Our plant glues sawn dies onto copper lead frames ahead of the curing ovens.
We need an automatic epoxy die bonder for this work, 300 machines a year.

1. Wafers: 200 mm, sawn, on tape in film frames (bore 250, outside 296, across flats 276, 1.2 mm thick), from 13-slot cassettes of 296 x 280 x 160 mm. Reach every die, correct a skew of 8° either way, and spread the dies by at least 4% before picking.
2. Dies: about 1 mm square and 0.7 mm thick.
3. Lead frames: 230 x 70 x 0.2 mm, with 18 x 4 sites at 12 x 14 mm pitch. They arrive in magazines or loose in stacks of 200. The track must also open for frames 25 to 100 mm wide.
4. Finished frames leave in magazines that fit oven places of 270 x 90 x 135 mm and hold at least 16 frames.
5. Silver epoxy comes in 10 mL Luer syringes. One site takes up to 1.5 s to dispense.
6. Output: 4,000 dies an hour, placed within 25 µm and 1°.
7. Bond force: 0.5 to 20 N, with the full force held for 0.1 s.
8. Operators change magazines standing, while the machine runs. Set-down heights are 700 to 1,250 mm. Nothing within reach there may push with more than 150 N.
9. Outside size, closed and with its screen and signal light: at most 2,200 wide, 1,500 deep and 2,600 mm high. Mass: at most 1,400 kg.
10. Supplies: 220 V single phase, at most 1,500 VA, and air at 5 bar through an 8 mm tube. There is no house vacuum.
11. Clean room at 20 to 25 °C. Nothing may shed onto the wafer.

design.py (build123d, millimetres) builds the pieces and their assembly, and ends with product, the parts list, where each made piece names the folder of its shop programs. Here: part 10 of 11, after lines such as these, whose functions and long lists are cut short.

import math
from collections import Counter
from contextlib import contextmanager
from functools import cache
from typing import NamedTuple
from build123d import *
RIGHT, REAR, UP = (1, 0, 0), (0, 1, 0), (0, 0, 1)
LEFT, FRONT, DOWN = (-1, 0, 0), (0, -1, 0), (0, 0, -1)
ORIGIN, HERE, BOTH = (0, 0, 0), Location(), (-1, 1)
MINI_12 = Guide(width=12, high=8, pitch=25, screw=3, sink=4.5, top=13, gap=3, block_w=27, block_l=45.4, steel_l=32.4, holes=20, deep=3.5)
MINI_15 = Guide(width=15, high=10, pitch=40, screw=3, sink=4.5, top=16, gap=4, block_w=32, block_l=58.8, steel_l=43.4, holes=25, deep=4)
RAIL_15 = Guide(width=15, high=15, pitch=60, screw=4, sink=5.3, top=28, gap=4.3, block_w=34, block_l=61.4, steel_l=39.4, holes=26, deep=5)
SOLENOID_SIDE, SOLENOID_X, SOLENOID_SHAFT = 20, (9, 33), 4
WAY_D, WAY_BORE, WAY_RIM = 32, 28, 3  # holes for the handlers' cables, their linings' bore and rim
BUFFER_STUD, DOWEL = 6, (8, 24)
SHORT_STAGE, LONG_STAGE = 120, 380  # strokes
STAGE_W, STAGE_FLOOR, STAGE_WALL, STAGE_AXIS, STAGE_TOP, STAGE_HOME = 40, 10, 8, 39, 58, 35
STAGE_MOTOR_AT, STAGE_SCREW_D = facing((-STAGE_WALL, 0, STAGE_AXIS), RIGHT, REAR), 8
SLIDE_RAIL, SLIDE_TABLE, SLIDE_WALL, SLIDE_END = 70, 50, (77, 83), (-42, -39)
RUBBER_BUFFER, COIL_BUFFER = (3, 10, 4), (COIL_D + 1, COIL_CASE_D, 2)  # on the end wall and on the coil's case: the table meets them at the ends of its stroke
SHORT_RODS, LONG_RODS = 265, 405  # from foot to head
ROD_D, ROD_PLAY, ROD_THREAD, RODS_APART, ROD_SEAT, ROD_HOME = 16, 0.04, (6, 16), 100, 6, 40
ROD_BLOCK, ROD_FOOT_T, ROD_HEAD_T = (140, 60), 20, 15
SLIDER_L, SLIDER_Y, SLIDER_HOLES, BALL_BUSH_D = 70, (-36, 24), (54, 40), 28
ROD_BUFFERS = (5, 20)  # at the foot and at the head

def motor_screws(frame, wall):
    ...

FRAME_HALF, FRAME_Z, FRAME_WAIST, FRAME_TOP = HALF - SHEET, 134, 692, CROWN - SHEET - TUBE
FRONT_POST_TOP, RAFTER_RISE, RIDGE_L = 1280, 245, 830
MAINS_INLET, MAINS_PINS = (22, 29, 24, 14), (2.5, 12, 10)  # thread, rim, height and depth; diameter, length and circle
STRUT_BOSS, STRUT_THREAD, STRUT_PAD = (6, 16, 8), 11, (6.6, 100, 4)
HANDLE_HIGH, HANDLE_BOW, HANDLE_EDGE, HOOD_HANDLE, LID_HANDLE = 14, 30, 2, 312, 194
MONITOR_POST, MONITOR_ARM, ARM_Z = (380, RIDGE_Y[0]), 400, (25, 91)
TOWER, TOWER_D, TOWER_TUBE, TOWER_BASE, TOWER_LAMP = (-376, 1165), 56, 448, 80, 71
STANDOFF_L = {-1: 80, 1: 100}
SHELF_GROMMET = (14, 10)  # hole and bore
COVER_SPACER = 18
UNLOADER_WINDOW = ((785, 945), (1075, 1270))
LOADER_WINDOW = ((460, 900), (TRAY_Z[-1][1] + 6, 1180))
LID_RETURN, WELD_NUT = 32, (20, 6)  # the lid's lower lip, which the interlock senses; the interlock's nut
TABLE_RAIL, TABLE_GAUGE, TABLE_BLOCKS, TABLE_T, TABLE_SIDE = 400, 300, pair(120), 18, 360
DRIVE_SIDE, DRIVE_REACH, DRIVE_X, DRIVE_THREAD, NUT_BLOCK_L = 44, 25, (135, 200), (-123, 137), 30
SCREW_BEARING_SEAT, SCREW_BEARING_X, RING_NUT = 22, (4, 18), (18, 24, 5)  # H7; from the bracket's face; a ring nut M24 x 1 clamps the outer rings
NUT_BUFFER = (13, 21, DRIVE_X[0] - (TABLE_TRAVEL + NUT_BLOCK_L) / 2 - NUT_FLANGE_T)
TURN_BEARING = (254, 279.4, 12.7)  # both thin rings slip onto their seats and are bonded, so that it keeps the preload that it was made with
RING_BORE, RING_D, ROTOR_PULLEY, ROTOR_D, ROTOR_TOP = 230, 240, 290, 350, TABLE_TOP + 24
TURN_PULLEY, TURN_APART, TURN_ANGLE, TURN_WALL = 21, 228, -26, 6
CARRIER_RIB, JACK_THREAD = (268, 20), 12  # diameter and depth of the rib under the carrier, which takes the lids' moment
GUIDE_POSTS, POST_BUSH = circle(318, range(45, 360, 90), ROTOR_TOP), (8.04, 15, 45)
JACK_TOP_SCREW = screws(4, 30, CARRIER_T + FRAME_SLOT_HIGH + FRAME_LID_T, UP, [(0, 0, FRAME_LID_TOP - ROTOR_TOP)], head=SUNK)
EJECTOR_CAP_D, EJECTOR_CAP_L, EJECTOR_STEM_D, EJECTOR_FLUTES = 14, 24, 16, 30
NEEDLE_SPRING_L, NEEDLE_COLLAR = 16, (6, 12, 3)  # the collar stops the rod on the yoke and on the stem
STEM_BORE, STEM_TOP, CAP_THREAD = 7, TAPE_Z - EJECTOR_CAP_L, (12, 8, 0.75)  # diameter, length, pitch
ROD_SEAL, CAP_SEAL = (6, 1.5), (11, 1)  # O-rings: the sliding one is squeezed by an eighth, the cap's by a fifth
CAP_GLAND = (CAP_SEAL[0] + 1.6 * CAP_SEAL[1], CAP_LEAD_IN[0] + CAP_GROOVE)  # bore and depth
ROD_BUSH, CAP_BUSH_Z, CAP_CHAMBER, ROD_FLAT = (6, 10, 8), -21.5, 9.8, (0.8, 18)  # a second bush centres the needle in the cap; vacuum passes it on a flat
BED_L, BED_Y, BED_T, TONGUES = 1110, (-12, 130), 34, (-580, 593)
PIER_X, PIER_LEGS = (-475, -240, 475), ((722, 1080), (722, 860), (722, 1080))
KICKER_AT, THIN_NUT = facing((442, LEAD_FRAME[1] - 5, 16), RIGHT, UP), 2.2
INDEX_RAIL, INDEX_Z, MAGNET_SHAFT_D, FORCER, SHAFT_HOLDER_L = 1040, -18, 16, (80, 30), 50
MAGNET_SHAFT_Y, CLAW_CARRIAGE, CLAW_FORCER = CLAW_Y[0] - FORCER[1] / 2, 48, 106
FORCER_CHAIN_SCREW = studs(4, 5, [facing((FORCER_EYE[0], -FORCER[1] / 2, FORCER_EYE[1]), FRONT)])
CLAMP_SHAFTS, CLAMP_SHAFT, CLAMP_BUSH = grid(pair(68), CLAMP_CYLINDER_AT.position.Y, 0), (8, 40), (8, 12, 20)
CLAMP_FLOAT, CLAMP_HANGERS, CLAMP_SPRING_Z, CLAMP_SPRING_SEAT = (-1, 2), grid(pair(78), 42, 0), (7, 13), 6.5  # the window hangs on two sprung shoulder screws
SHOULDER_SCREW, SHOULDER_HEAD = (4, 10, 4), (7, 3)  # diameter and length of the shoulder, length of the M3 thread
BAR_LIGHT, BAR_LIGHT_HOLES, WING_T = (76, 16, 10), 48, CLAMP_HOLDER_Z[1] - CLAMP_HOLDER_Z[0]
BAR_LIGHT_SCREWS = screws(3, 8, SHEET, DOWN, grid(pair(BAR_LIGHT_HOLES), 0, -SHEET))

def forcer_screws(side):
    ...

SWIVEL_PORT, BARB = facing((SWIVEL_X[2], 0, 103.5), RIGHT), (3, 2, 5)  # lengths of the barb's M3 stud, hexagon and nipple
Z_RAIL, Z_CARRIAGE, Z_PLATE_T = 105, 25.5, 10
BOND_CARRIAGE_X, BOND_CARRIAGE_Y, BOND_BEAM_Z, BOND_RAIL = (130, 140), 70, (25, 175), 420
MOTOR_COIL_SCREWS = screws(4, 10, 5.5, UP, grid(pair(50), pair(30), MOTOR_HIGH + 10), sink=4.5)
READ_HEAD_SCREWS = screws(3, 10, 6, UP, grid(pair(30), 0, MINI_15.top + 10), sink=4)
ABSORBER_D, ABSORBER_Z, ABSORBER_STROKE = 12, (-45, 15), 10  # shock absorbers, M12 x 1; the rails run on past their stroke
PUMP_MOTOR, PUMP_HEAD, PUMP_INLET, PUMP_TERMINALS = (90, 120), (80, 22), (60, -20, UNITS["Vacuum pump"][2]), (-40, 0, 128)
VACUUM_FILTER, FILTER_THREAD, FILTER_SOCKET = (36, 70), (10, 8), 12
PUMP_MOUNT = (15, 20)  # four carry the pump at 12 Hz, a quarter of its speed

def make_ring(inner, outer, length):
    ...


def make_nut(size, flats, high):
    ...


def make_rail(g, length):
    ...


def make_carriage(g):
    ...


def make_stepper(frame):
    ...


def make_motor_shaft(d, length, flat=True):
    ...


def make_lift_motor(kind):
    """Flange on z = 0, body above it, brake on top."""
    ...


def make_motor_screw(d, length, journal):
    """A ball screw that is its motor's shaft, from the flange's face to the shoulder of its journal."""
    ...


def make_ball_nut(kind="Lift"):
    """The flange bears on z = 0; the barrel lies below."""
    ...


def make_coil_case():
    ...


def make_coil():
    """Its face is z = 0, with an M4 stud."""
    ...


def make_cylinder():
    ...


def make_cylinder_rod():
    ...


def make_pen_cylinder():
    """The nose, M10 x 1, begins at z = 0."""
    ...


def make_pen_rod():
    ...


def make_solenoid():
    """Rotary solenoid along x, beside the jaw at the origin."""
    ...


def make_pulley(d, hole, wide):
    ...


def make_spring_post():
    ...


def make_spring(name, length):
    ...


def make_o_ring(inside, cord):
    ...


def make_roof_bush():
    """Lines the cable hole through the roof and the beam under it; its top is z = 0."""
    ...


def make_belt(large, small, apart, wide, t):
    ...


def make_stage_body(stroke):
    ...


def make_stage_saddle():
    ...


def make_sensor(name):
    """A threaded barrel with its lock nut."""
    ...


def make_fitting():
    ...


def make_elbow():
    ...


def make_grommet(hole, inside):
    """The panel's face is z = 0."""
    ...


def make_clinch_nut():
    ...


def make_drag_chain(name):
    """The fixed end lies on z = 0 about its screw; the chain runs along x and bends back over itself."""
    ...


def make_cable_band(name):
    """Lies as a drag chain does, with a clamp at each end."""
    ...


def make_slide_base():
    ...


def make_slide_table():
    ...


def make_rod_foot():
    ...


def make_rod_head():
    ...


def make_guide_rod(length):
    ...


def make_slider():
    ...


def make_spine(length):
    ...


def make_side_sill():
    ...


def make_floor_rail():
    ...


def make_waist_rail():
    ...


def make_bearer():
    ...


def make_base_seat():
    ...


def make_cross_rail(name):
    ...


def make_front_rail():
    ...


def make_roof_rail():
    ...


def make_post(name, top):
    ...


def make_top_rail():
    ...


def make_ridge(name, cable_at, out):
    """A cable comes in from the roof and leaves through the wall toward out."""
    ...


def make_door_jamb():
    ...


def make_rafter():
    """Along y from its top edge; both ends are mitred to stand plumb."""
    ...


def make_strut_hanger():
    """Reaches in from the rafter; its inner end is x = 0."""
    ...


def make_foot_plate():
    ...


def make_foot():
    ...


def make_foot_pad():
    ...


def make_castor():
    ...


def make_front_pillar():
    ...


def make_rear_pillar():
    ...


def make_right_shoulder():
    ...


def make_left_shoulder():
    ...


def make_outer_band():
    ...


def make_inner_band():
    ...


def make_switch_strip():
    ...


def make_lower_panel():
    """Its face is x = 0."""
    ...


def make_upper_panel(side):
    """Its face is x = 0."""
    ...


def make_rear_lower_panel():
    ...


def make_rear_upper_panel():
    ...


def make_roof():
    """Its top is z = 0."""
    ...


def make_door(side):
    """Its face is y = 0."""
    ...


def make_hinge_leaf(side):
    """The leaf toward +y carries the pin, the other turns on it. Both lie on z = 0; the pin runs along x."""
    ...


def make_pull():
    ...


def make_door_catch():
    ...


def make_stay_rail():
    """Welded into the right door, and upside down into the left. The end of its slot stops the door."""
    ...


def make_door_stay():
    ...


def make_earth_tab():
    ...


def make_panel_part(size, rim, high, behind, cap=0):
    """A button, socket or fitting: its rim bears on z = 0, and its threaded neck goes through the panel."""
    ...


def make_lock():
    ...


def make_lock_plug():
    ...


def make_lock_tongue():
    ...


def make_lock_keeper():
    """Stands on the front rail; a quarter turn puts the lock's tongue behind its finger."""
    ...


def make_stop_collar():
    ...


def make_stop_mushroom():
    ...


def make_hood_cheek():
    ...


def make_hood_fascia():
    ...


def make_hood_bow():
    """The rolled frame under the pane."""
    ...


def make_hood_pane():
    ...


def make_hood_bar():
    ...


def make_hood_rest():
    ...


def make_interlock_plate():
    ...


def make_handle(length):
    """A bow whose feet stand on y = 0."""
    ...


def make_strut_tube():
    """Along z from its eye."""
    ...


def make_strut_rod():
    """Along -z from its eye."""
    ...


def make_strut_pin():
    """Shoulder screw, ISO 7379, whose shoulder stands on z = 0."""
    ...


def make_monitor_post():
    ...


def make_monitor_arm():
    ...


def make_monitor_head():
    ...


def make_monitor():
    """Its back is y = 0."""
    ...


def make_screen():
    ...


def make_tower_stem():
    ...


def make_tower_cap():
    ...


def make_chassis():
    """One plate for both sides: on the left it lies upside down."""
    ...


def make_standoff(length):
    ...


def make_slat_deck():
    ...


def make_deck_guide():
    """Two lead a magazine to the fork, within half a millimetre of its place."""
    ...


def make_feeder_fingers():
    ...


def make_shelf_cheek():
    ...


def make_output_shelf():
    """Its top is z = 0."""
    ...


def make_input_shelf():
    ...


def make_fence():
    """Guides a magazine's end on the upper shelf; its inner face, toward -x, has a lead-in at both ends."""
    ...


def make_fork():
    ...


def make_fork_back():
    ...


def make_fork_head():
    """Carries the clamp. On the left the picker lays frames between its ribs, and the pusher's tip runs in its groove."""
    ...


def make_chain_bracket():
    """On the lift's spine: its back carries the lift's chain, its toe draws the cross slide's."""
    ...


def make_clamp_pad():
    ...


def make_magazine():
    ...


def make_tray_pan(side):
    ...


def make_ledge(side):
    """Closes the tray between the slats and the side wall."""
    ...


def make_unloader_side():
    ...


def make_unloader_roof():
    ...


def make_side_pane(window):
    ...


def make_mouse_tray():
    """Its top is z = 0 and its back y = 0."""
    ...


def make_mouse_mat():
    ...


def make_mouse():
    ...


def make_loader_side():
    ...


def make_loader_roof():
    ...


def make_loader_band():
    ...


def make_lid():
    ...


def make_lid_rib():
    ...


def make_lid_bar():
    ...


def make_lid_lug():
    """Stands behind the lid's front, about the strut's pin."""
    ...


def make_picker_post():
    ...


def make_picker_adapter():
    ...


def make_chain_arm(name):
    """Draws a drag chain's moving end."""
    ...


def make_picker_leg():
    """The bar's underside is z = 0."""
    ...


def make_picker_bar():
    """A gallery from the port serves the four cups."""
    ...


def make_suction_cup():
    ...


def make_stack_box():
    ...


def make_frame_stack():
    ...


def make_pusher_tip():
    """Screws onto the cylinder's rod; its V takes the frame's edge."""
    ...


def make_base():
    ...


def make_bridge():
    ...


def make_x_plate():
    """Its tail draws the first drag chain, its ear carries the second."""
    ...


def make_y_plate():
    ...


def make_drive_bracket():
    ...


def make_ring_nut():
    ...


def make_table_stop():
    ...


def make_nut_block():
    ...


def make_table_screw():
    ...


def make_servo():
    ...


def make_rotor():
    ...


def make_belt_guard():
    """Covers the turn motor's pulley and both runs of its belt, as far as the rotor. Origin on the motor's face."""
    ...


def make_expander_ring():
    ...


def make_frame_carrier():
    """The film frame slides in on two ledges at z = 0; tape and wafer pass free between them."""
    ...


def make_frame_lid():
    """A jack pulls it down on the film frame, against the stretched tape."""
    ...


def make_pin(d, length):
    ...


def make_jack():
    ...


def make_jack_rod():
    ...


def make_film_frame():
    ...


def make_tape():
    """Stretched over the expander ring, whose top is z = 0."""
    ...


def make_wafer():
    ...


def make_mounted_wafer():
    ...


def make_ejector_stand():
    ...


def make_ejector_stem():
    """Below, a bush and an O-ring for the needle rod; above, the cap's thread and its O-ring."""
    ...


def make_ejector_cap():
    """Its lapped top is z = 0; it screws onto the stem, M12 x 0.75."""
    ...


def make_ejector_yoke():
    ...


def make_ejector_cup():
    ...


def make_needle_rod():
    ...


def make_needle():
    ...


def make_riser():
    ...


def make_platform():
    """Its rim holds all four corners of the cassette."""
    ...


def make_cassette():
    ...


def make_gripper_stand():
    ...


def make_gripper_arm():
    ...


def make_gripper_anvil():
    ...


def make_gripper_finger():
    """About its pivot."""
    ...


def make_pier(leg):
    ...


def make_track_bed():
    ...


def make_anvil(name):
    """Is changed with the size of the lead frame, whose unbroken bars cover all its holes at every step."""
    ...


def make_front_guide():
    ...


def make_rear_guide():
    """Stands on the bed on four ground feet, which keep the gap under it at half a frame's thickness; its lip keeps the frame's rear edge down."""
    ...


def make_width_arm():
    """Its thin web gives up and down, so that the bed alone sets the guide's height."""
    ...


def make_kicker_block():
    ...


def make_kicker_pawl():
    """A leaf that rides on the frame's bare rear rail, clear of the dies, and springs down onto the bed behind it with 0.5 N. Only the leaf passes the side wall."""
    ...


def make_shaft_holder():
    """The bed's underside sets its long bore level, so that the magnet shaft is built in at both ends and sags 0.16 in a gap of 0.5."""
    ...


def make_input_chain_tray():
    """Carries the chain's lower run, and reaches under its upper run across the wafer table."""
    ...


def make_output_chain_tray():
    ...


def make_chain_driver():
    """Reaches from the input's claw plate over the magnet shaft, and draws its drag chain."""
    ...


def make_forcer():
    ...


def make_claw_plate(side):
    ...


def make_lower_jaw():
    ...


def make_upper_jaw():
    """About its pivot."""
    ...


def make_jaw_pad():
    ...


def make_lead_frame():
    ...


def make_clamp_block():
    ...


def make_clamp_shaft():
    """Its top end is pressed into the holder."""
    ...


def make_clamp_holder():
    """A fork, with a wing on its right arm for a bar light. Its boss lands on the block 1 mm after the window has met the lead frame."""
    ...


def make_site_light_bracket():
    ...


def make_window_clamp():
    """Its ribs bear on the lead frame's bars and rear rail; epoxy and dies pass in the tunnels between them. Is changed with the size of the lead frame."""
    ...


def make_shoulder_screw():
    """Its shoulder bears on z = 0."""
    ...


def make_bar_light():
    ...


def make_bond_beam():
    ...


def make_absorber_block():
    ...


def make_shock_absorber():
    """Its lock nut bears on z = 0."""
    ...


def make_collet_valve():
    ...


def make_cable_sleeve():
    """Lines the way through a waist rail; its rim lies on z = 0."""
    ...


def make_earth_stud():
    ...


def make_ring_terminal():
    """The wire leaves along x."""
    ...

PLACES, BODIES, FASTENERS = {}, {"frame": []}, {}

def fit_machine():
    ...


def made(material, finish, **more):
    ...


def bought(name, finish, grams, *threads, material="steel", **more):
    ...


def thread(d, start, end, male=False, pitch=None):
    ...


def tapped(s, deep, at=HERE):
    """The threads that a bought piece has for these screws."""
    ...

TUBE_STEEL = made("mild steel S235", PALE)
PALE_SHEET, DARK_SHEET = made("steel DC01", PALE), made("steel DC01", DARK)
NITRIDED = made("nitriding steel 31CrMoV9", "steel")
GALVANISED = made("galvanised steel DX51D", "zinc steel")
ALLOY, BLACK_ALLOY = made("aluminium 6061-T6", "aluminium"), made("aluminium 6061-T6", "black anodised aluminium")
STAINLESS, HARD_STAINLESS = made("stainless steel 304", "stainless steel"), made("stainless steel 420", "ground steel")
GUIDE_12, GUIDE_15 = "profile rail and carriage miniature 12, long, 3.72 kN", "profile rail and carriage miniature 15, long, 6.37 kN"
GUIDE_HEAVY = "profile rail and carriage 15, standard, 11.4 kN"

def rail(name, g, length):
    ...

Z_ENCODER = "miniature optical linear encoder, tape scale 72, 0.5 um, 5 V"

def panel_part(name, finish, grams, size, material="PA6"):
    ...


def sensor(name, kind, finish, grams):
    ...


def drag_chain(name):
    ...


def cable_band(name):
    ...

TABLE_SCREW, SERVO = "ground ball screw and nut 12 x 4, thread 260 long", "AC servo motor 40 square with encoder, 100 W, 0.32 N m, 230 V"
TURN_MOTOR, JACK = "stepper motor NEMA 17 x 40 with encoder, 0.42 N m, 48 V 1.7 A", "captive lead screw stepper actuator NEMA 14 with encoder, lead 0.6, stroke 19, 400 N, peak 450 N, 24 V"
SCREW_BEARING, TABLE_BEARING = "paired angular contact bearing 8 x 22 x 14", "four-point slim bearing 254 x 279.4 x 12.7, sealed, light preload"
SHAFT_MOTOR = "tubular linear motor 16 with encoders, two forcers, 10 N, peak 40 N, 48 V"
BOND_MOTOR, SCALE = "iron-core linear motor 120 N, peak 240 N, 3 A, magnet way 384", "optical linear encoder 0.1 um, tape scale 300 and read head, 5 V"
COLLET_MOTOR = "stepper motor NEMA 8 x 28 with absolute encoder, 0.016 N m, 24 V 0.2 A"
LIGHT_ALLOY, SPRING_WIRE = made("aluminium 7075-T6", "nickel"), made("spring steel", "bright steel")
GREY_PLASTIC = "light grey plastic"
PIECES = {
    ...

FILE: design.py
    "Rail 15 heavy x 400": rail(GUIDE_HEAVY, RAIL_15, TABLE_RAIL),
    "X plate": BLACK_ALLOY,
    "Y plate": BLACK_ALLOY,
    "Table chain": drag_chain("Table chain"),
    "Short chain arm": DARK_SHEET,
    "Drive bracket": ALLOY,
    "Ring nut": bought("slotted ring nut M24 x 1, outside thread, bore 18, 5 thick", "blackened steel", 7, thread(RING_NUT[1], 0, RING_NUT[2], True, 1)),
    "Nut buffer": bought("ring buffer 13 x 21 x 8, 95 Shore A", "black rubber", 2, material="rubber PU"),
    "Table stop": ALLOY,
    "Nut block": ALLOY,
    "Table screw": bought(TABLE_SCREW, "bright steel", 235, thread(8, DRIVE_X[0] + 16, DRIVE_X[0] + 24, True, 1)),
    "Table nut": bought(TABLE_SCREW, "grey steel", 85),
    "Screw bearing outer ring": bought(SCREW_BEARING, "bright steel", 17),
    "Screw bearing inner ring": bought(SCREW_BEARING, "bright steel", 8),
    "Screw lock nut": bought("bearing lock nut M8 x 1, 12 across", "blackened steel", 4, thread(8, 0, 6, pitch=1)),
    "Coupling": bought("disc coupling 8 x 8 with clamp hubs, 20 x 26", "aluminium", 18, material="aluminium"),
    "Servo motor": bought(SERVO, "black paint", 455),
    "Servo shaft": bought(SERVO, "bright steel", 15),
    "Table bearing outer ring": bought(TABLE_BEARING, "bright steel", 370),
    "Table bearing inner ring": bought(TABLE_BEARING, "bright steel", 340),
    "Rotor": ALLOY,
    "Turn motor": bought(TURN_MOTOR, "black paint", 290, tapped(motor_screws(17, 4), 4.5)),
    "Turn motor shaft": bought(TURN_MOTOR, "bright steel", 5),
    "Turn pulley": bought("timing pulley HTD 5M, 14 teeth, D-bore 5", "aluminium", 10, material="aluminium"),
    "Turn belt": bought("timing belt HTD 5M, 9 wide, 1030 long", "black rubber", 14, material="rubber"),
    "Belt guard": BLACK_ALLOY,
    "Expander ring": made("aluminium 6061-T6", "#8c8d8f anodised aluminium"),
    "Guide post": {"bought": "ISO2338 8x60"},
    "Post bush": bought("linear ball bush 8 x 15 x 45, long, sealed", "bright steel", 31),
    "Expander jack": bought(JACK, "black paint", 210),
    "Expander jack rod": bought(JACK, "bright steel", 15, tapped(JACK_TOP_SCREW, JACK_THREAD)),
    "Frame carrier": ALLOY,
    "Frame lid": STAINLESS,
    "Tape": bought("dicing tape 0.1", "#4f8fd0 plastic", 8, material="PVC", prop=True),
    "Film frame": bought("film frame 200", "stainless steel", 150, prop=True),
    "Wafer": bought("sawn wafer 200", "#77707f paint", 53, material="silicon", prop=True),
    "Mounted wafer": bought("sawn wafer 200 on tape and film frame", "stainless steel", 210, prop=True),
    "Ejector stand": BLACK_ALLOY,
    "Bush 16": bought("sintered bush 16 x 20 x 16", "bronze", 12, material="sintered bronze"),
    "Ejector stem": made("stainless steel 303", "stainless steel", threads=thread(CAP_THREAD[0], STEM_TOP, STEM_TOP - CAP_THREAD[1] + CAP_GLAND[1], True, CAP_THREAD[2])),
    "Ejector cap": made("stainless steel 303", "blackened steel", threads=thread(CAP_THREAD[0], CAP_GLAND[1] - EJECTOR_CAP_L - CAP_THREAD[1], -EJECTOR_CAP_L, pitch=CAP_THREAD[2])),
    "Cap seal": {"bought": "ORING 11x1"},
    "Rod seal": {"bought": "ORING 6x1.5"},
    "Ejector yoke": ALLOY,
    "Ejector cup": ALLOY,
    "Needle rod": made("stainless steel 303", "stainless steel"),
    "Needle collar": made("stainless steel 303", "stainless steel"),
    "Needle spring": SPRING_WIRE,
    "Needle": bought("ejector needle 0.7 x 17", "grey steel", 0.1, material="tungsten carbide"),
    "Riser": ALLOY,
    "Platform": ALLOY,
    "Cassette": bought("film frame cassette 200, 13 slots", "aluminium", 2600, material="aluminium", prop=True),
    "Gripper stand": ALLOY,
    "Gripper arm": ALLOY,
    "Gripper anvil": HARD_STAINLESS,
    "Gripper finger": HARD_STAINLESS,
    "Frame sensor": sensor("Frame sensor", "photoelectric sensor, diffuse, 25 mm", "nickel", 14),
    "End pier": BLACK_ALLOY,
    "Middle pier": BLACK_ALLOY,
    "Track bed": made("aluminium 6061-T6", "#6d7075 anodised aluminium"),
    "Track sensor": sensor("Track sensor", "diffuse photoelectric sensor, flush", "nickel", 18),
    "Dispense anvil": HARD_STAINLESS,
    "Bond anvil": HARD_STAINLESS,
    "Front guide": NITRIDED,
    "Rear guide": NITRIDED,
    "Width arm": ALLOY,
    "Kicker block": ALLOY,
    "Kicker pawl": made("stainless spring steel 301", "stainless steel", flexible=True),
    "Thin nut M4": {"bought": "ISO4035 M4"},
    "Rail 15 x 1040": rail(GUIDE_15, MINI_15, INDEX_RAIL),
    "Magnet shaft": bought(SHAFT_MOTOR, "stainless steel", 1650),
    "Forcer": bought(SHAFT_MOTOR, "black paint", 150, tapped(forcer_screws(0), 7, Pos(0, MAGNET_SHAFT_Y, INDEX_Z)), tapped(FORCER_CHAIN_SCREW, 7)),
    "Shaft holder": ALLOY,
    "Input chain tray": STAINLESS,
    "Output chain tray": STAINLESS,
    "Input cable band": cable_band("Input cable band"),
    "Output cable band": cable_band("Output cable band"),
    "Chain driver": STAINLESS,
    "Input claw plate": made("aluminium 6061-T6", "nickel"),
    "Output claw plate": made("aluminium 6061-T6", "nickel"),
    "Lower jaw": HARD_STAINLESS,
    "Upper jaw": HARD_STAINLESS,
    "Lead frame": bought("lead frame 230 x 70 x 0.2", "copper", 24, material="copper", prop=True),
    "Clamp block": BLACK_ALLOY,
    "Clamp holder": ALLOY,
    "Clamp bush": bought("sintered bush 8 x 12 x 20", "bronze", 9, material="sintered bronze"),
    "Clamp shaft": HARD_STAINLESS,
    "Window clamp": HARD_STAINLESS,
    "Window spring": SPRING_WIRE,
    "Shoulder screw": bought("shoulder screw 4 x 10, M3 x 4", "stainless steel", 2, thread(3, 0, -SHOULDER_SCREW[2], True)),
    "Bar light": bought("LED bar light 76 x 16, 24 V 2 W", "black anodised aluminium", 25, tapped(BAR_LIGHT_SCREWS, BAR_LIGHT[2]), material="aluminium"),
    "Site light bracket": STAINLESS,
    "Bond beam": made("cast iron GJL-300", "black paint"),
    "Rail 15 x 420": rail(GUIDE_15, MINI_15, BOND_RAIL),
    "Rail 12 x 105": rail(GUIDE_12, MINI_12, Z_RAIL),
    "Magnet track": bought(BOND_MOTOR, "nickel", 970),
    "Motor coil": bought(BOND_MOTOR, "black paint", 900, tapped(MOTOR_COIL_SCREWS, 6)),
    "Absorber block": BLACK_ALLOY,
    "Shock absorber": bought("hydraulic shock absorber M12 x 1, stroke 10, 20 J, with lock nut", "blackened steel", 40, thread(ABSORBER_D, 0, ABSORBER_Z[0], True, 1)),
    "Collet valve": bought("miniature solenoid valve for vacuum and blow-off, 2 ms, with flow sensor, 24 V 2 W", "black plastic", 30, material="aluminium"),
    "Scale": bought(SCALE, "brass", 5),
    "Z scale": bought(Z_ENCODER, "brass", 1),
    "Z read head": bought(Z_ENCODER, "black paint", 6, material="aluminium"),
    "Read head": bought(SCALE, "grey paint", 11, tapped(READ_HEAD_SCREWS, 5), material="aluminium"),
    "Bond carriage": LIGHT_ALLOY,
    "Carriage wall": LIGHT_ALLOY,
    "Bond chain": drag_chain("Bond chain"),
    "Z plate": made("aluminium 7075-T6", "black anodised aluminium"),
    "Bond arm": LIGHT_ALLOY,
    "Arm tie": made("brass C260", "brass"),
    "Collet bearing outer ring": {"bought": "BEARING 686"},
    "Collet bearing inner ring": {"bought": "BEARING 686"},
    "Collet spacer": made("aluminium 6061-T6", "aluminium"),
    "Collet spindle": made("stainless steel 303", "stainless steel"),
    "Collet shaft": made("stainless steel 440C", "ground steel"),
    "Collet collar": made("brass C360", "brass"),
    "Vacuum swivel": ALLOY,
    "Hose barb": bought("miniature barb fitting M3, for tube 3 x 2", "nickel", 0.5, thread(3, 0, -BARB[0], True), material="brass"),
    "Collet spring": SPRING_WIRE,
    "Collet tip": bought("rubber pick-up tip 0.6", "black rubber", 0.03, material="rubber NBR"),
    "Collet motor": bought(COLLET_MOTOR, "grey steel", 55, tapped(motor_screws(8, 4), 2.5)),
    "Collet motor shaft": bought(COLLET_MOTOR, "bright steel", 2.7),
    "Collet motor pulley": bought("timing pulley, pitch 2, 20 teeth, D-bore 4", "brass", 2.5, material="aluminium"),
    "Collet pulley": bought("timing pulley, pitch 2, 20 teeth, D-bore 6", "brass", 2.2, material="aluminium"),
    "Collet belt": bought("timing belt, pitch 2, 4 wide, 124 long", "black rubber", 0.7, material="rubber"),
    "Head board": made("FR4", "green plastic"),
    "Z yoke": made("mild steel S235", "nickel"),
    "Z pole": made("mild steel S235", "nickel"),
    "Z magnet": bought("stack of radial NdFeB ring magnets 28 x 34 x 97, poles alternating at a pitch of 20, short end rings", "nickel", 210, material="NdFeB"),
    "Z bobbin": made("PEEK", "#b9a988 plastic"),
    "Z coil": made("copper winding", "copper"),
    "Balance spring": SPRING_WIRE,
    "Optics beam": BLACK_ALLOY,
    "Optics hanger": BLACK_ALLOY,
    "Light box": BLACK_ALLOY,
    "Light cover": BLACK_ALLOY,
    "Side light bracket": made("steel DC01", "black paint"),
    "Beam splitter": bought("beam splitter in a round mount 24", "clear", 22, material="glass"),
    "Coaxial lamp": bought("LED spot lamp 20 x 60 with condenser, 24 V 3 W", "aluminium", 35, material="aluminium"),
    "Camera": bought("C-mount camera 29 x 29 with focusing macro lens, working distance 120 to 180, 12 V 3 W", "black paint", 230, thread(27, 0, 5, True, 0.5), material="aluminium"),
    "Wafer camera": bought("C-mount camera 29 x 29 with focusing macro lens, working distance 180 to 240, 12 V 3 W", "black paint", 230, material="aluminium"),
    "Ring light": bought("LED ring light 44, 24 V 2 W", "black paint", 28, thread(27, 0, 5, pitch=0.5), material="aluminium"),
    "Lens clamp": BLACK_ALLOY,
    "Ioniser": bought("ionising air nozzle with rod stand, stud M5", "stainless steel", 140, thread(5, ORIGIN, (10, 0, 0), True)),
    "Dispenser plate": BLACK_ALLOY,
    "Dispenser angle": ALLOY,
    "Syringe holder": ALLOY,
    "Return spring": SPRING_WIRE,
    "Syringe": bought("syringe 10 mL of silver epoxy with Luer nozzle and air adapter", "#d9d9d2 plastic", 45, material="PP"),
    "Mounting plate": made("galvanised steel DX51D", "zinc steel"),
    "Floor pan": made("galvanised steel DX51D", "zinc steel"),
    "DIN rail": bought("DIN rail 35 x 7.5, extruded aluminium, 840 long", "aluminium", 140),
    "Cable tray": GALVANISED,
    "Cable trough": GALVANISED,
    "Cable ladder": GALVANISED,
    "Pillar channel": TUBE_STEEL,
    "Wiring duct": bought("slotted wiring duct 60 x 60, 840 long", "grey plastic", 330, material="PVC"),
    "Duct lid": bought("snap-on lid 60 for wiring duct, 840 long", "grey plastic", 130, material="PVC"),
    "End stop": bought("end stop for DIN rail 35", "grey plastic", 12, material="PA6"),
    "Circuit breaker": bought("circuit breaker 2-pole D10 230 V", GREY_PLASTIC, 210, material="PA6"),
    "Mains filter": bought("rail mains filter 250 V 10 A", "aluminium", 400, material="PA6"),
    "Contactor": bought("drive power contactor, 3 poles 12 A and mirror contact, 24 V DC coil", GREY_PLASTIC, 480, material="PA6"),
    "Safety relay": bought("safety relay 24 V", "yellow plastic", 190, material="PA6"),
    "Supply 24 V": bought("rail power supply 24 V 10 A 240 W", "aluminium", 900, material="PA6"),
    "Supply 48 V": bought("rail power supply 48 V 10 A 480 W", "aluminium", 1400, material="PA6"),
    "Input output module": bought("fieldbus module 24 V, 32 in 16 out", GREY_PLASTIC, 350, material="PA6"),
    "Terminal row": bought("row of 30 rail terminals 4 mm2 with earth terminals and end stops", "grey plastic", 300, material="PA6"),
    "Computer": bought("industrial computer with frame grabber, 230 V 250 W", "black paint", 9000),
    "Transformer": bought("cased isolating transformer 220 V 1500 VA", "grey paint", 19000),
    "Vacuum pump": bought("diaphragm vacuum pump 30 l/min, 230 V 60 W", "aluminium", 3800, thread(FILTER_THREAD[0], PUMP_INLET, (*PUMP_INLET[:2], PUMP_INLET[2] - FILTER_THREAD[1] - 3), pitch=1)),
    "Vacuum filter": bought("vacuum inlet filter 10 um with trap bowl, M10 x 1, push-in 8 mm", GREY_PLASTIC, 45, thread(FILTER_THREAD[0], 0, -FILTER_THREAD[1], True, 1), material="PC"),
    "Pump mount": bought("waisted anti-vibration mount 15 x 20, 5 N/mm, stud M4 x 6 and inside thread M4", "black rubber", 7, thread(4, 0, -BUFFER_STUD, True), thread(4, PUMP_MOUNT[1], PUMP_MOUNT[1] - 6)),
    "Dispense controller": bought("time-pressure dispense controller 0.5 to 4 bar, set over its data link, 24 V 15 W", "grey paint", 1400),
    "Motion rack": bought("motion controller rack with 12 stepper and servo drives, 48 V 160 W, separate logic supply", "aluminium", 4200),
    "Servo drive": bought("servo drive 0.1 kW, 230 V, 0.9 A, separate logic supply, 40 x 168 x 135", "black plastic", 800, material="ABS"),
    "Valve manifold": bought("solenoid valve manifold, 12 stations for air and vacuum, with flow sensor, 24 V 12 W", "aluminium", 1300),
    "Air service unit": bought("air service unit G1/4, filter-regulator with dump valve, 800 L/min", "grey paint", 650),
    "Fan": bought("snap-in exhaust fan 120 with grille, 90 m3/h, 24 V 6 W", GREY_PLASTIC, 700, material="ABS"),
    "Mains inlet": panel_part("mains inlet plug for panel mounting, 2 poles and earth, 250 V 16 A, M22 x 1.5", "grey plastic", 30, MAINS_INLET[0]),
    "Air inlet": panel_part("bulkhead push-in fitting 8 mm, M16 x 1", "nickel", 30, 16, "brass"),
    "Main switch": panel_part("main isolator switch 2-pole 20 A 230 V, 22 mm fixing, lockable", "#b01c12 plastic", 120, 22),
}


if __name__ == "__main__":
    fit_machine()
    assembly = Compound(children=[
        *[at * make_rail(MINI_12, SLIDE_RAIL) for at in PLACES["Rail 12 x 70"]],  # Rail 12 x 70
        *[at * make_carriage(MINI_12) for at in PLACES["Carriage 12"]],  # Carriage 12
        *[at * make_carriage(MINI_15) for at in PLACES["Carriage 15"]],  # Carriage 15
        *[at * make_carriage(RAIL_15) for at in PLACES["Carriage 15 heavy"]],  # Carriage 15 heavy
        *[at * make_stage_body(SHORT_STAGE) for at in PLACES["Short actuator"]],  # Short actuator

        *[at * make_motor_screw(STAGE_SCREW_D, SHORT_STAGE + 2 * STAGE_HOME + STAGE_WALL, 6) for at in PLACES["Short actuator screw"]],  # Short actuator screw
        *[at * make_stage_saddle() for at in PLACES["Short actuator saddle"]],  # Short actuator saddle
        *[at * make_stage_body(LONG_STAGE) for at in PLACES["Long actuator"]],  # Long actuator
        *[at * make_motor_screw(STAGE_SCREW_D, LONG_STAGE + 2 * STAGE_HOME + STAGE_WALL, 6) for at in PLACES["Long actuator screw"]],  # Long actuator screw
        *[at * make_stage_saddle() for at in PLACES["Long actuator saddle"]],  # Long actuator saddle
        *[at * make_ring(*ROD_BUSH) for at in PLACES["Bush 6"]],  # Bush 6
        *[at * make_ring(8, 12, 8) for at in PLACES["Bush 8"]],  # Bush 8
        *[at * make_slide_base() for at in PLACES["Slide base"]],  # Slide base
        *[at * make_ring(*RUBBER_BUFFER) for at in PLACES["Rubber buffer"]],  # Rubber buffer
        *[at * make_ring(*COIL_BUFFER) for at in PLACES["Coil buffer"]],  # Coil buffer
        *[at * make_slide_table() for at in PLACES["Slide table"]],  # Slide table
        *[at * make_coil_case() for at in PLACES["Voice coil case"]],  # Voice coil case
        *[at * make_coil() for at in PLACES["Voice coil"]],  # Voice coil
        *[at * make_rod_foot() for at in PLACES["Rod foot"]],  # Rod foot
        *[at * make_rod_head() for at in PLACES["Rod head"]],  # Rod head
        *[at * make_guide_rod(SHORT_RODS) for at in PLACES["Short guide rod"]],  # Short guide rod
        *[at * make_guide_rod(LONG_RODS) for at in PLACES["Long guide rod"]],  # Long guide rod
        *[at * make_slider() for at in PLACES["Slider"]],  # Slider
        *[at * make_spine(SHORT_RODS) for at in PLACES["Short spine"]],  # Short spine
        *[at * make_spine(LONG_RODS) for at in PLACES["Long spine"]],  # Long spine
        *[at * make_ring(ROD_D, BALL_BUSH_D, SLIDER_L) for at in PLACES["Ball bush"]],  # Ball bush
        *[at * make_ring(ROD_D - 0.5, 26, ROD_BUFFERS[0]) for at in PLACES["Foot buffer"]],  # Foot buffer
        *[at * make_ring(ROD_D - 0.5, 26, ROD_BUFFERS[1]) for at in PLACES["Head buffer"]],  # Head buffer
        PLACES["Lift motor"][0] * make_lift_motor("Lift"),  # Lift motor-1
        PLACES["Short lift screw"][0] * make_motor_screw(12, SHORT_RODS + ROD_HEAD_T, 8),  # Short lift screw-1
        PLACES["Lift nut"][0] * make_ball_nut(),  # Lift nut-1
        *[at * make_lift_motor("Elevator") for at in PLACES["Elevator motor"]],  # Elevator motor
        *[at * make_motor_screw(12, SHORT_RODS + ROD_HEAD_T, 8) for at in PLACES["Short elevator screw"]],  # Short elevator screw
        *[at * make_motor_screw(12, LONG_RODS + ROD_HEAD_T, 8) for at in PLACES["Long elevator screw"]],  # Long elevator screw
        *[at * make_ball_nut("Elevator") for at in PLACES["Elevator nut"]],  # Elevator nut
        *[at * make_sensor("Home switch") for at in PLACES["Home switch"]],  # Home switch
        *[at * make_fitting() for at in PLACES["Air fitting"]],  # Air fitting
        *[at * make_elbow() for at in PLACES["Air elbow"]],  # Air elbow
        *[at * make_spring_post() for at in PLACES["Spring post"]],  # Spring post
        *[at * make_cylinder() for at in PLACES["Compact cylinder"]],  # Compact cylinder
        *[at * make_cylinder_rod() for at in PLACES["Compact cylinder rod"]],  # Compact cylinder rod
        *[at * make_pen_cylinder() for at in PLACES["Pen cylinder"]],  # Pen cylinder
        *[at * make_pen_rod() for at in PLACES["Pen cylinder rod"]],  # Pen cylinder rod
        *[at * make_solenoid() for at in PLACES["Jaw solenoid"]],  # Jaw solenoid
        *[at * make_motor_shaft(SOLENOID_SHAFT, 15) for at in PLACES["Jaw solenoid shaft"]],  # Jaw solenoid shaft
        *[at * make_jaw_pad() for at in PLACES["Jaw pad"]],  # Jaw pad
        *[at * make_side_sill() for at in PLACES["Side sill"]],  # Side sill
        *[at * make_floor_rail() for at in PLACES["Floor rail"]],  # Floor rail
        *[at * make_post("Front post", FRONT_POST_TOP) for at in PLACES["Front post"]],  # Front post
        *[at * make_post("Rear post", FRAME_TOP) for at in PLACES["Rear post"]],  # Rear post
        *[at * make_waist_rail() for at in PLACES["Waist rail"]],  # Waist rail
        *[at * make_bearer() for at in PLACES["Bearer"]],  # Bearer
        *[at * make_base_seat() for at in PLACES["Base seat"]],  # Base seat
        PLACES["Front rail"][0] * make_front_rail(),  # Front rail-1
        *[at * make_cross_rail("Rear rail") for at in PLACES["Rear rail"]],  # Rear rail
        PLACES["Roof rail"][0] * make_roof_rail(),  # Roof rail-1
        *[at * make_top_rail() for at in PLACES["Top rail"]],  # Top rail
        *[at * make_rafter() for at in PLACES["Rafter"]],  # Rafter
        PLACES["Hinge beam"][0] * make_ridge("Hinge beam", MONITOR_POST, REAR),  # Hinge beam-1
        PLACES["Tower beam"][0] * make_ridge("Tower beam", TOWER, FRONT),  # Tower beam-1
        *[at * make_door_jamb() for at in PLACES["Door jamb"]],  # Door jamb
        *[at * make_strut_hanger() for at in PLACES["Strut hanger"]],  # Strut hanger
        *[at * make_foot_plate() for at in PLACES["Foot plate"]],  # Foot plate
        *[at * make_foot() for at in PLACES["Foot"]],  # Foot
        *[at * make_foot_pad() for at in PLACES["Foot pad"]],  # Foot pad
        *[at * make_nut(20, 30, 10) for at in PLACES["Foot nut"]],  # Foot nut
        *[at * make_castor() for at in PLACES["Castor"]],  # Castor
        PLACES["Earth stud"][0] * make_earth_stud(),  # Earth stud-1
        *[at * make_ring_terminal() for at in PLACES["Ring terminal"]],  # Ring terminal
        PLACES["Nut M6"][0] * make_nut(6, 10, 5.2),  # Nut M6-1
        *[at * make_cable_sleeve() for at in PLACES["Cable sleeve"]],  # Cable sleeve
        *[at * make_grommet(WAY_D, WAY_BORE) for at in PLACES["Large grommet"]],  # Large grommet
        PLACES["Small grommet"][0] * make_grommet(*SHELF_GROMMET),  # Small grommet-1
        *[at * make_clinch_nut() for at in PLACES["Clinch nut"]],  # Clinch nut
        PLACES["Left upper panel"][0] * make_upper_panel(-1),  # Left upper panel-1
        PLACES["Right upper panel"][0] * make_upper_panel(1),  # Right upper panel-1
        *[at * make_front_pillar() for at in PLACES["Front pillar"]],  # Front pillar
        *[at * make_rear_pillar() for at in PLACES["Rear pillar"]],  # Rear pillar
        PLACES["Left shoulder"][0] * make_left_shoulder(),  # Left shoulder-1
        PLACES["Right shoulder"][0] * make_right_shoulder(),  # Right shoulder-1
        *[at * make_outer_band() for at in PLACES["Outer band"]],  # Outer band
        *[at * make_inner_band() for at in PLACES["Inner band"]],  # Inner band
        *[at * make_lower_panel() for at in PLACES["Lower panel"]],  # Lower panel
        PLACES["Rear lower panel"][0] * make_rear_lower_panel(),  # Rear lower panel-1
        PLACES["Rear upper panel"][0] * make_rear_upper_panel(),  # Rear upper panel-1
        PLACES["Roof"][0] * make_roof(),  # Roof-1
        *[at * make_roof_bush() for at in PLACES["Roof bush"]],  # Roof bush
        PLACES["Switch strip"][0] * make_switch_strip(),  # Switch strip-1
        PLACES["Power lamp"][0] * make_panel_part(22, 29, 5, 40, 4),  # Power lamp-1
        PLACES["Off button"][0] * make_panel_part(22, 29, 5, 40, 2),  # Off button-1
        PLACES["On button"][0] * make_panel_part(22, 29, 5, 40, 2),  # On button-1
        PLACES["Reset button"][0] * make_panel_part(16, 20, 4, 30, 2),  # Reset button-1
        PLACES["Light button"][0] * make_panel_part(16, 20, 4, 30, 2),  # Light button-1
        *[at * make_panel_part(8, 14, 4, 20, -3) for at in PLACES["Wrist strap socket"]],  # Wrist strap socket
        PLACES["Stop collar"][0] * make_stop_collar(),  # Stop collar-1
        PLACES["Stop mushroom"][0] * make_stop_mushroom(),  # Stop mushroom-1
        *[at * make_nut(8, 11, 4) for at in PLACES["Panel nut M8"]],  # Panel nut M8
        *[at * make_nut(16, 19, 4) for at in PLACES["Panel nut M16"]],  # Panel nut M16
        PLACES["Panel nut M19"][0] * make_nut(19, 22, 4),  # Panel nut M19-1
        *[at * make_nut(22, 26, 4) for at in PLACES["Panel nut M22"]],  # Panel nut M22
        PLACES["Left door"][0] * make_door(-1),  # Left door-1
        PLACES["Right door"][0] * make_door(1),  # Right door-1
        *[at * make_hinge_leaf(1) for at in PLACES["Fixed leaf"]],  # Fixed leaf
        *[at * make_hinge_leaf(-1) for at in PLACES["Moving leaf"]],  # Moving leaf
        *[at * make_pull() for at in PLACES["Door pull"]],  # Door pull
        *[at * make_pull() for at in PLACES["Side pull"]],  # Side pull
        *[at * make_door_catch() for at in PLACES["Door catch"]],  # Door catch
        *[at * make_stay_rail() for at in PLACES["Stay rail"]],  # Stay rail
        *[at * make_door_stay() for at in PLACES["Door stay"]],  # Door stay
        *[at * make_earth_tab() for at in PLACES["Earth tab"]],  # Earth tab
        PLACES["Lock"][0] * make_lock(),  # Lock-1
        PLACES["Lock plug"][0] * make_lock_plug(),  # Lock plug-1
        PLACES["Lock tongue"][0] * make_lock_tongue(),  # Lock tongue-1
        PLACES["Lock keeper"][0] * make_lock_keeper(),  # Lock keeper-1
        *[at * make_hood_cheek() for at in PLACES["Hood cheek"]],  # Hood cheek
        PLACES["Hood fascia"][0] * make_hood_fascia(),  # Hood fascia-1
        PLACES["Hood bow"][0] * make_hood_bow(),  # Hood bow-1
        PLACES["Hood bar"][0] * make_hood_bar(),  # Hood bar-1
        PLACES["Hood pane"][0] * make_hood_pane(),  # Hood pane-1
        *[at * make_hood_rest() for at in PLACES["Hood rest"]],  # Hood rest
        PLACES["Interlock plate"][0] * make_interlock_plate(),  # Interlock plate-1
        *[at * make_sensor("Interlock switch") for at in PLACES["Interlock switch"]],  # Interlock switch
        PLACES["Hood handle"][0] * make_handle(HOOD_HANDLE),  # Hood handle-1
        *[at * make_strut_tube() for at in PLACES["Strut tube"]],  # Strut tube
        *[at * make_strut_rod() for at in PLACES["Strut rod"]],  # Strut rod
        *[at * make_strut_pin() for at in PLACES["Strut pin"]],  # Strut pin
        PLACES["Monitor post"][0] * make_monitor_post(),  # Monitor post-1
        PLACES["Monitor arm"][0] * make_monitor_arm(),  # Monitor arm-1
        PLACES["Monitor head"][0] * make_monitor_head(),  # Monitor head-1
        PLACES["Monitor"][0] * make_monitor(),  # Monitor-1
        PLACES["Screen"][0] * make_screen(),  # Screen-1
        PLACES["Tower stem"][0] * make_tower_stem(),  # Tower stem-1
        PLACES["Green lamp"][0] * make_ring(14, TOWER_D, TOWER_LAMP),  # Green lamp-1
        PLACES["Amber lamp"][0] * make_ring(14, TOWER_D, TOWER_LAMP),  # Amber lamp-1
        PLACES["Red lamp"][0] * make_ring(14, TOWER_D, TOWER_LAMP),  # Red lamp-1
        PLACES["Tower cap"][0] * make_tower_cap(),  # Tower cap-1
        *[at * make_chassis() for at in PLACES["Chassis"]],  # Chassis
        *[at * make_standoff(STANDOFF_L[-1]) for at in PLACES["Standoff 80"]],  # Standoff 80
        *[at * make_standoff(STANDOFF_L[1]) for at in PLACES["Standoff 100"]],  # Standoff 100
        *[at * make_slat_deck() for at in PLACES["Slat deck"]],  # Slat deck
        *[at * make_deck_guide() for at in PLACES["Deck guide"]],  # Deck guide
        *[at * make_feeder_fingers() for at in PLACES["Feeder fingers"]],  # Feeder fingers
        *[at * make_shelf_cheek() for at in PLACES["Shelf cheek"]],  # Shelf cheek
        PLACES["Output shelf"][0] * make_output_shelf(),  # Output shelf-1
        PLACES["Input shelf"][0] * make_input_shelf(),  # Input shelf-1
        *[at * make_fence() for at in PLACES["Fence"]],  # Fence
        *[at * make_fork() for at in PLACES["Fork"]],  # Fork
        *[at * make_fork_back() for at in PLACES["Fork back"]],  # Fork back
        *[at * make_fork_head() for at in PLACES["Fork head"]],  # Fork head
        *[at * make_clamp_pad() for at in PLACES["Clamp pad"]],  # Clamp pad
        *[at * make_magazine() for at in PLACES["Magazine"]],  # Magazine
        *[at * make_chain_bracket() for at in PLACES["Chain bracket"]],  # Chain bracket
        *[at * make_drag_chain("Cross chain") for at in PLACES["Cross chain"]],  # Cross chain
        *[at * make_drag_chain("Lift chain") for at in PLACES["Lift chain"]],  # Lift chain
        *[at * make_sensor("Deck sensor") for at in PLACES["Deck sensor"]],  # Deck sensor
        *[at * make_sensor("Shelf sensor") for at in PLACES["Shelf sensor"]],  # Shelf sensor
        PLACES["Unloader side"][0] * make_unloader_side(),  # Unloader side-1
        PLACES["Unloader pan"][0] * make_tray_pan(1),  # Unloader pan-1
        PLACES["Unloader roof"][0] * make_unloader_roof(),  # Unloader roof-1
        PLACES["Unloader ledge"][0] * make_ledge(1),  # Unloader ledge-1
        PLACES["Unloader pane"][0] * make_side_pane(UNLOADER_WINDOW),  # Unloader pane-1
        *[at * make_ring(5.5, 14, COVER_SPACER) for at in PLACES["Tray spacer"]],  # Tray spacer
        PLACES["Mouse tray"][0] * make_mouse_tray(),  # Mouse tray-1
        PLACES["Mouse mat"][0] * make_mouse_mat(),  # Mouse mat-1
        PLACES["Mouse"][0] * make_mouse(),  # Mouse-1
        PLACES["Loader side"][0] * make_loader_side(),  # Loader side-1
        PLACES["Loader pan"][0] * make_tray_pan(-1),  # Loader pan-1
        PLACES["Loader roof"][0] * make_loader_roof(),  # Loader roof-1
        PLACES["Loader ledge"][0] * make_ledge(-1),  # Loader ledge-1
        PLACES["Loader band"][0] * make_loader_band(),  # Loader band-1
        PLACES["Loader pane"][0] * make_side_pane(LOADER_WINDOW),  # Loader pane-1
        *[at * make_ring(*STRUT_BOSS) for at in PLACES["Strut boss"]],  # Strut boss
        PLACES["Strut pad"][0] * make_ring(*STRUT_PAD),  # Strut pad-1
        PLACES["Interlock nut"][0] * make_ring(12, *WELD_NUT),  # Interlock nut-1
        PLACES["Lid"][0] * make_lid(),  # Lid-1
        *[at * make_lid_rib() for at in PLACES["Lid rib"]],  # Lid rib
        *[at * make_lid_bar() for at in PLACES["Lid bar"]],  # Lid bar
        PLACES["Lid lug"][0] * make_lid_lug(),  # Lid lug-1
        PLACES["Lid handle"][0] * make_handle(LID_HANDLE),  # Lid handle-1
        PLACES["Picker post"][0] * make_picker_post(),  # Picker post-1
        PLACES["Picker adapter"][0] * make_picker_adapter(),  # Picker adapter-1
        PLACES["Picker bar"][0] * make_picker_bar(),  # Picker bar-1
        PLACES["Picker leg"][0] * make_picker_leg(),  # Picker leg-1
        PLACES["Chain arm"][0] * make_chain_arm("Chain arm"),  # Chain arm-1
        PLACES["Picker chain"][0] * make_drag_chain("Picker chain"),  # Picker chain-1
        *[at * make_suction_cup() for at in PLACES["Suction cup"]],  # Suction cup
        PLACES["Stack box"][0] * make_stack_box(),  # Stack box-1
        PLACES["Frame stack"][0] * make_frame_stack(),  # Frame stack-1
        PLACES["Pusher tip"][0] * make_pusher_tip(),  # Pusher tip-1
        PLACES["Base"][0] * make_base(),  # Base-1
        PLACES["Bridge"][0] * make_bridge(),  # Bridge-1
        *[at * make_pin(*DOWEL) for at in PLACES["Dowel"]],  # Dowel
        *[at * make_rail(RAIL_15, TABLE_RAIL) for at in PLACES["Rail 15 heavy x 400"]],  # Rail 15 heavy x 400
        PLACES["X plate"][0] * make_x_plate(),  # X plate-1
        PLACES["Y plate"][0] * make_y_plate(),  # Y plate-1
        *[at * make_drag_chain("Table chain") for at in PLACES["Table chain"]],  # Table chain
        *[at * make_chain_arm("Short chain arm") for at in PLACES["Short chain arm"]],  # Short chain arm
        *[at * make_drive_bracket() for at in PLACES["Drive bracket"]],  # Drive bracket
        *[at * make_ring_nut() for at in PLACES["Ring nut"]],  # Ring nut
        *[at * make_ring(*NUT_BUFFER) for at in PLACES["Nut buffer"]],  # Nut buffer
        *[at * make_table_stop() for at in PLACES["Table stop"]],  # Table stop
        *[at * make_nut_block() for at in PLACES["Nut block"]],  # Nut block
        *[at * make_table_screw() for at in PLACES["Table screw"]],  # Table screw
        *[at * make_ball_nut() for at in PLACES["Table nut"]],  # Table nut
        *[at * make_ring(14.1, 22, 14) for at in PLACES["Screw bearing outer ring"]],  # Screw bearing outer ring
        *[at * make_ring(8, 14, 14) for at in PLACES["Screw bearing inner ring"]],  # Screw bearing inner ring
        *[at * make_nut(8, 12, 6) for at in PLACES["Screw lock nut"]],  # Screw lock nut
        *[at * make_ring(8, 20, 26) for at in PLACES["Coupling"]],  # Coupling
        *[at * make_servo() for at in PLACES["Servo motor"]],  # Servo motor
        *[at * make_motor_shaft(8, 25, flat=False) for at in PLACES["Servo shaft"]],  # Servo shaft
        PLACES["Table bearing outer ring"][0] * make_ring(266.8, *TURN_BEARING[1:]),  # Table bearing outer ring-1
        PLACES["Table bearing inner ring"][0] * make_ring(TURN_BEARING[0], 266.7, TURN_BEARING[2]),  # Table bearing inner ring-1
        PLACES["Rotor"][0] * make_rotor(),  # Rotor-1
        PLACES["Turn motor"][0] * make_stepper(17),  # Turn motor-1
        PLACES["Turn motor shaft"][0] * make_motor_shaft(5, 22),  # Turn motor shaft-1
        PLACES["Turn pulley"][0] * make_pulley(TURN_PULLEY, 5, 12),  # Turn pulley-1
        PLACES["Turn belt"][0] * make_belt(ROTOR_PULLEY, TURN_PULLEY, TURN_APART, 9, 1.4),  # Turn belt-1
        PLACES["Belt guard"][0] * make_belt_guard(),  # Belt guard-1
        PLACES["Expander ring"][0] * make_expander_ring(),  # Expander ring-1
        *[at * make_pin(8, 60) for at in PLACES["Guide post"]],  # Guide post
        *[at * make_ring(*POST_BUSH) for at in PLACES["Post bush"]],  # Post bush
        *[at * make_jack() for at in PLACES["Expander jack"]],  # Expander jack
        *[at * make_jack_rod() for at in PLACES["Expander jack rod"]],  # Expander jack rod
        PLACES["Frame carrier"][0] * make_frame_carrier(),  # Frame carrier-1
        *[at * make_frame_lid() for at in PLACES["Frame lid"]],  # Frame lid
        PLACES["Tape"][0] * make_tape(),  # Tape-1
        PLACES["Film frame"][0] * make_film_frame(),  # Film frame-1
        PLACES["Wafer"][0] * make_wafer(),  # Wafer-1
        PLACES["Mounted wafer"][0] * make_mounted_wafer(),  # Mounted wafer-1
        PLACES["Ejector stand"][0] * make_ejector_stand(),  # Ejector stand-1
        *[at * make_ring(16, 20, 16) for at in PLACES["Bush 16"]],  # Bush 16
        PLACES["Ejector stem"][0] * make_ejector_stem(),  # Ejector stem-1
        PLACES["Ejector cap"][0] * make_ejector_cap(),  # Ejector cap-1
        PLACES["Cap seal"][0] * make_o_ring(*CAP_SEAL),  # Cap seal-1
        PLACES["Rod seal"][0] * make_o_ring(*ROD_SEAL),  # Rod seal-1
        PLACES["Ejector yoke"][0] * make_ejector_yoke(),  # Ejector yoke-1
        PLACES["Ejector cup"][0] * make_ejector_cup(),  # Ejector cup-1
        PLACES["Needle rod"][0] * make_needle_rod(),  # Needle rod-1
        PLACES["Needle collar"][0] * make_ring(*NEEDLE_COLLAR),  # Needle collar-1
        PLACES["Needle spring"][0] * make_spring("Needle spring", NEEDLE_SPRING_L),  # Needle spring-1
        PLACES["Needle"][0] * make_needle(),  # Needle-1
        PLACES["Riser"][0] * make_riser(),  # Riser-1
        PLACES["Platform"][0] * make_platform(),  # Platform-1
        PLACES["Cassette"][0] * make_cassette(),  # Cassette-1
        PLACES["Gripper stand"][0] * make_gripper_stand(),  # Gripper stand-1
        PLACES["Gripper arm"][0] * make_gripper_arm(),  # Gripper arm-1
        PLACES["Gripper anvil"][0] * make_gripper_anvil(),  # Gripper anvil-1
        PLACES["Gripper finger"][0] * make_gripper_finger(),  # Gripper finger-1
        *[at * make_pier(PIER_LEGS[0]) for at in PLACES["End pier"]],  # End pier
        PLACES["Middle pier"][0] * make_pier(PIER_LEGS[1]),  # Middle pier-1
        PLACES["Track bed"][0] * make_track_bed(),  # Track bed-1
        PLACES["Track sensor"][0] * make_sensor("Track sensor"),  # Track sensor-1
        *[at * make_sensor("Frame sensor") for at in PLACES["Frame sensor"]],  # Frame sensor
        PLACES["Dispense anvil"][0] * make_anvil("Dispense anvil"),  # Dispense anvil-1
        PLACES["Bond anvil"][0] * make_anvil("Bond anvil"),  # Bond anvil-1
        PLACES["Front guide"][0] * make_front_guide(),  # Front guide-1
        PLACES["Rear guide"][0] * make_rear_guide(),  # Rear guide-1
        *[at * make_width_arm() for at in PLACES["Width arm"]],  # Width arm
        PLACES["Kicker block"][0] * make_kicker_block(),  # Kicker block-1
        PLACES["Kicker pawl"][0] * make_kicker_pawl(),  # Kicker pawl-1
        *[at * make_nut(4, 7, THIN_NUT) for at in PLACES["Thin nut M4"]],  # Thin nut M4
        PLACES["Rail 15 x 1040"][0] * make_rail(MINI_15, INDEX_RAIL),  # Rail 15 x 1040-1
        PLACES["Magnet shaft"][0] * make_pin(MAGNET_SHAFT_D, BED_L),  # Magnet shaft-1
        *[at * make_forcer() for at in PLACES["Forcer"]],  # Forcer
        *[at * make_shaft_holder() for at in PLACES["Shaft holder"]],  # Shaft holder
        PLACES["Input chain tray"][0] * make_input_chain_tray(),  # Input chain tray-1
        PLACES["Output chain tray"][0] * make_output_chain_tray(),  # Output chain tray-1
        PLACES["Input cable band"][0] * make_cable_band("Input cable band"),  # Input cable band-1
        PLACES["Output cable band"][0] * make_cable_band("Output cable band"),  # Output cable band-1
        PLACES["Chain driver"][0] * make_chain_driver(),  # Chain driver-1
        PLACES["Input claw plate"][0] * make_claw_plate(1),  # Input claw plate-1
        PLACES["Output claw plate"][0] * make_claw_plate(-1),  # Output claw plate-1
        *[at * make_lower_jaw() for at in PLACES["Lower jaw"]],  # Lower jaw
        *[at * make_upper_jaw() for at in PLACES["Upper jaw"]],  # Upper jaw
        *[at * make_lead_frame() for at in PLACES["Lead frame"]],  # Lead frame
        PLACES["Clamp block"][0] * make_clamp_block(),  # Clamp block-1
        PLACES["Clamp holder"][0] * make_clamp_holder(),  # Clamp holder-1
        *[at * make_ring(*CLAMP_BUSH) for at in PLACES["Clamp bush"]],  # Clamp bush
        *[at * make_clamp_shaft() for at in PLACES["Clamp shaft"]],  # Clamp shaft
        PLACES["Window clamp"][0] * make_window_clamp(),  # Window clamp-1
        *[at * make_shoulder_screw() for at in PLACES["Shoulder screw"]],  # Shoulder screw
        *[at * make_spring("Window spring", CLAMP_SPRING_Z[1] - CLAMP_SPRING_Z[0]) for at in PLACES["Window spring"]],  # Window spring
        *[at * make_bar_light() for at in PLACES["Bar light"]],  # Bar light
        PLACES["Site light bracket"][0] * make_site_light_bracket(),  # Site light bracket-1
        PLACES["Bond beam"][0] * make_bond_beam(),  # Bond beam-1
        PLACES["Absorber block"][0] * make_absorber_block(),  # Absorber block-1
        *[at * make_shock_absorber() for at in PLACES["Shock absorber"]],  # Shock absorber
        PLACES["Collet valve"][0] * make_collet_valve(),  # Collet valve-1
        *[at * make_rail(MINI_15, BOND_RAIL) for at in PLACES["Rail 15 x 420"]],  # Rail 15 x 420
        PLACES["Rail 12 x 105"][0] * make_rail(MINI_12, Z_RAIL),  # Rail 12 x 105-1
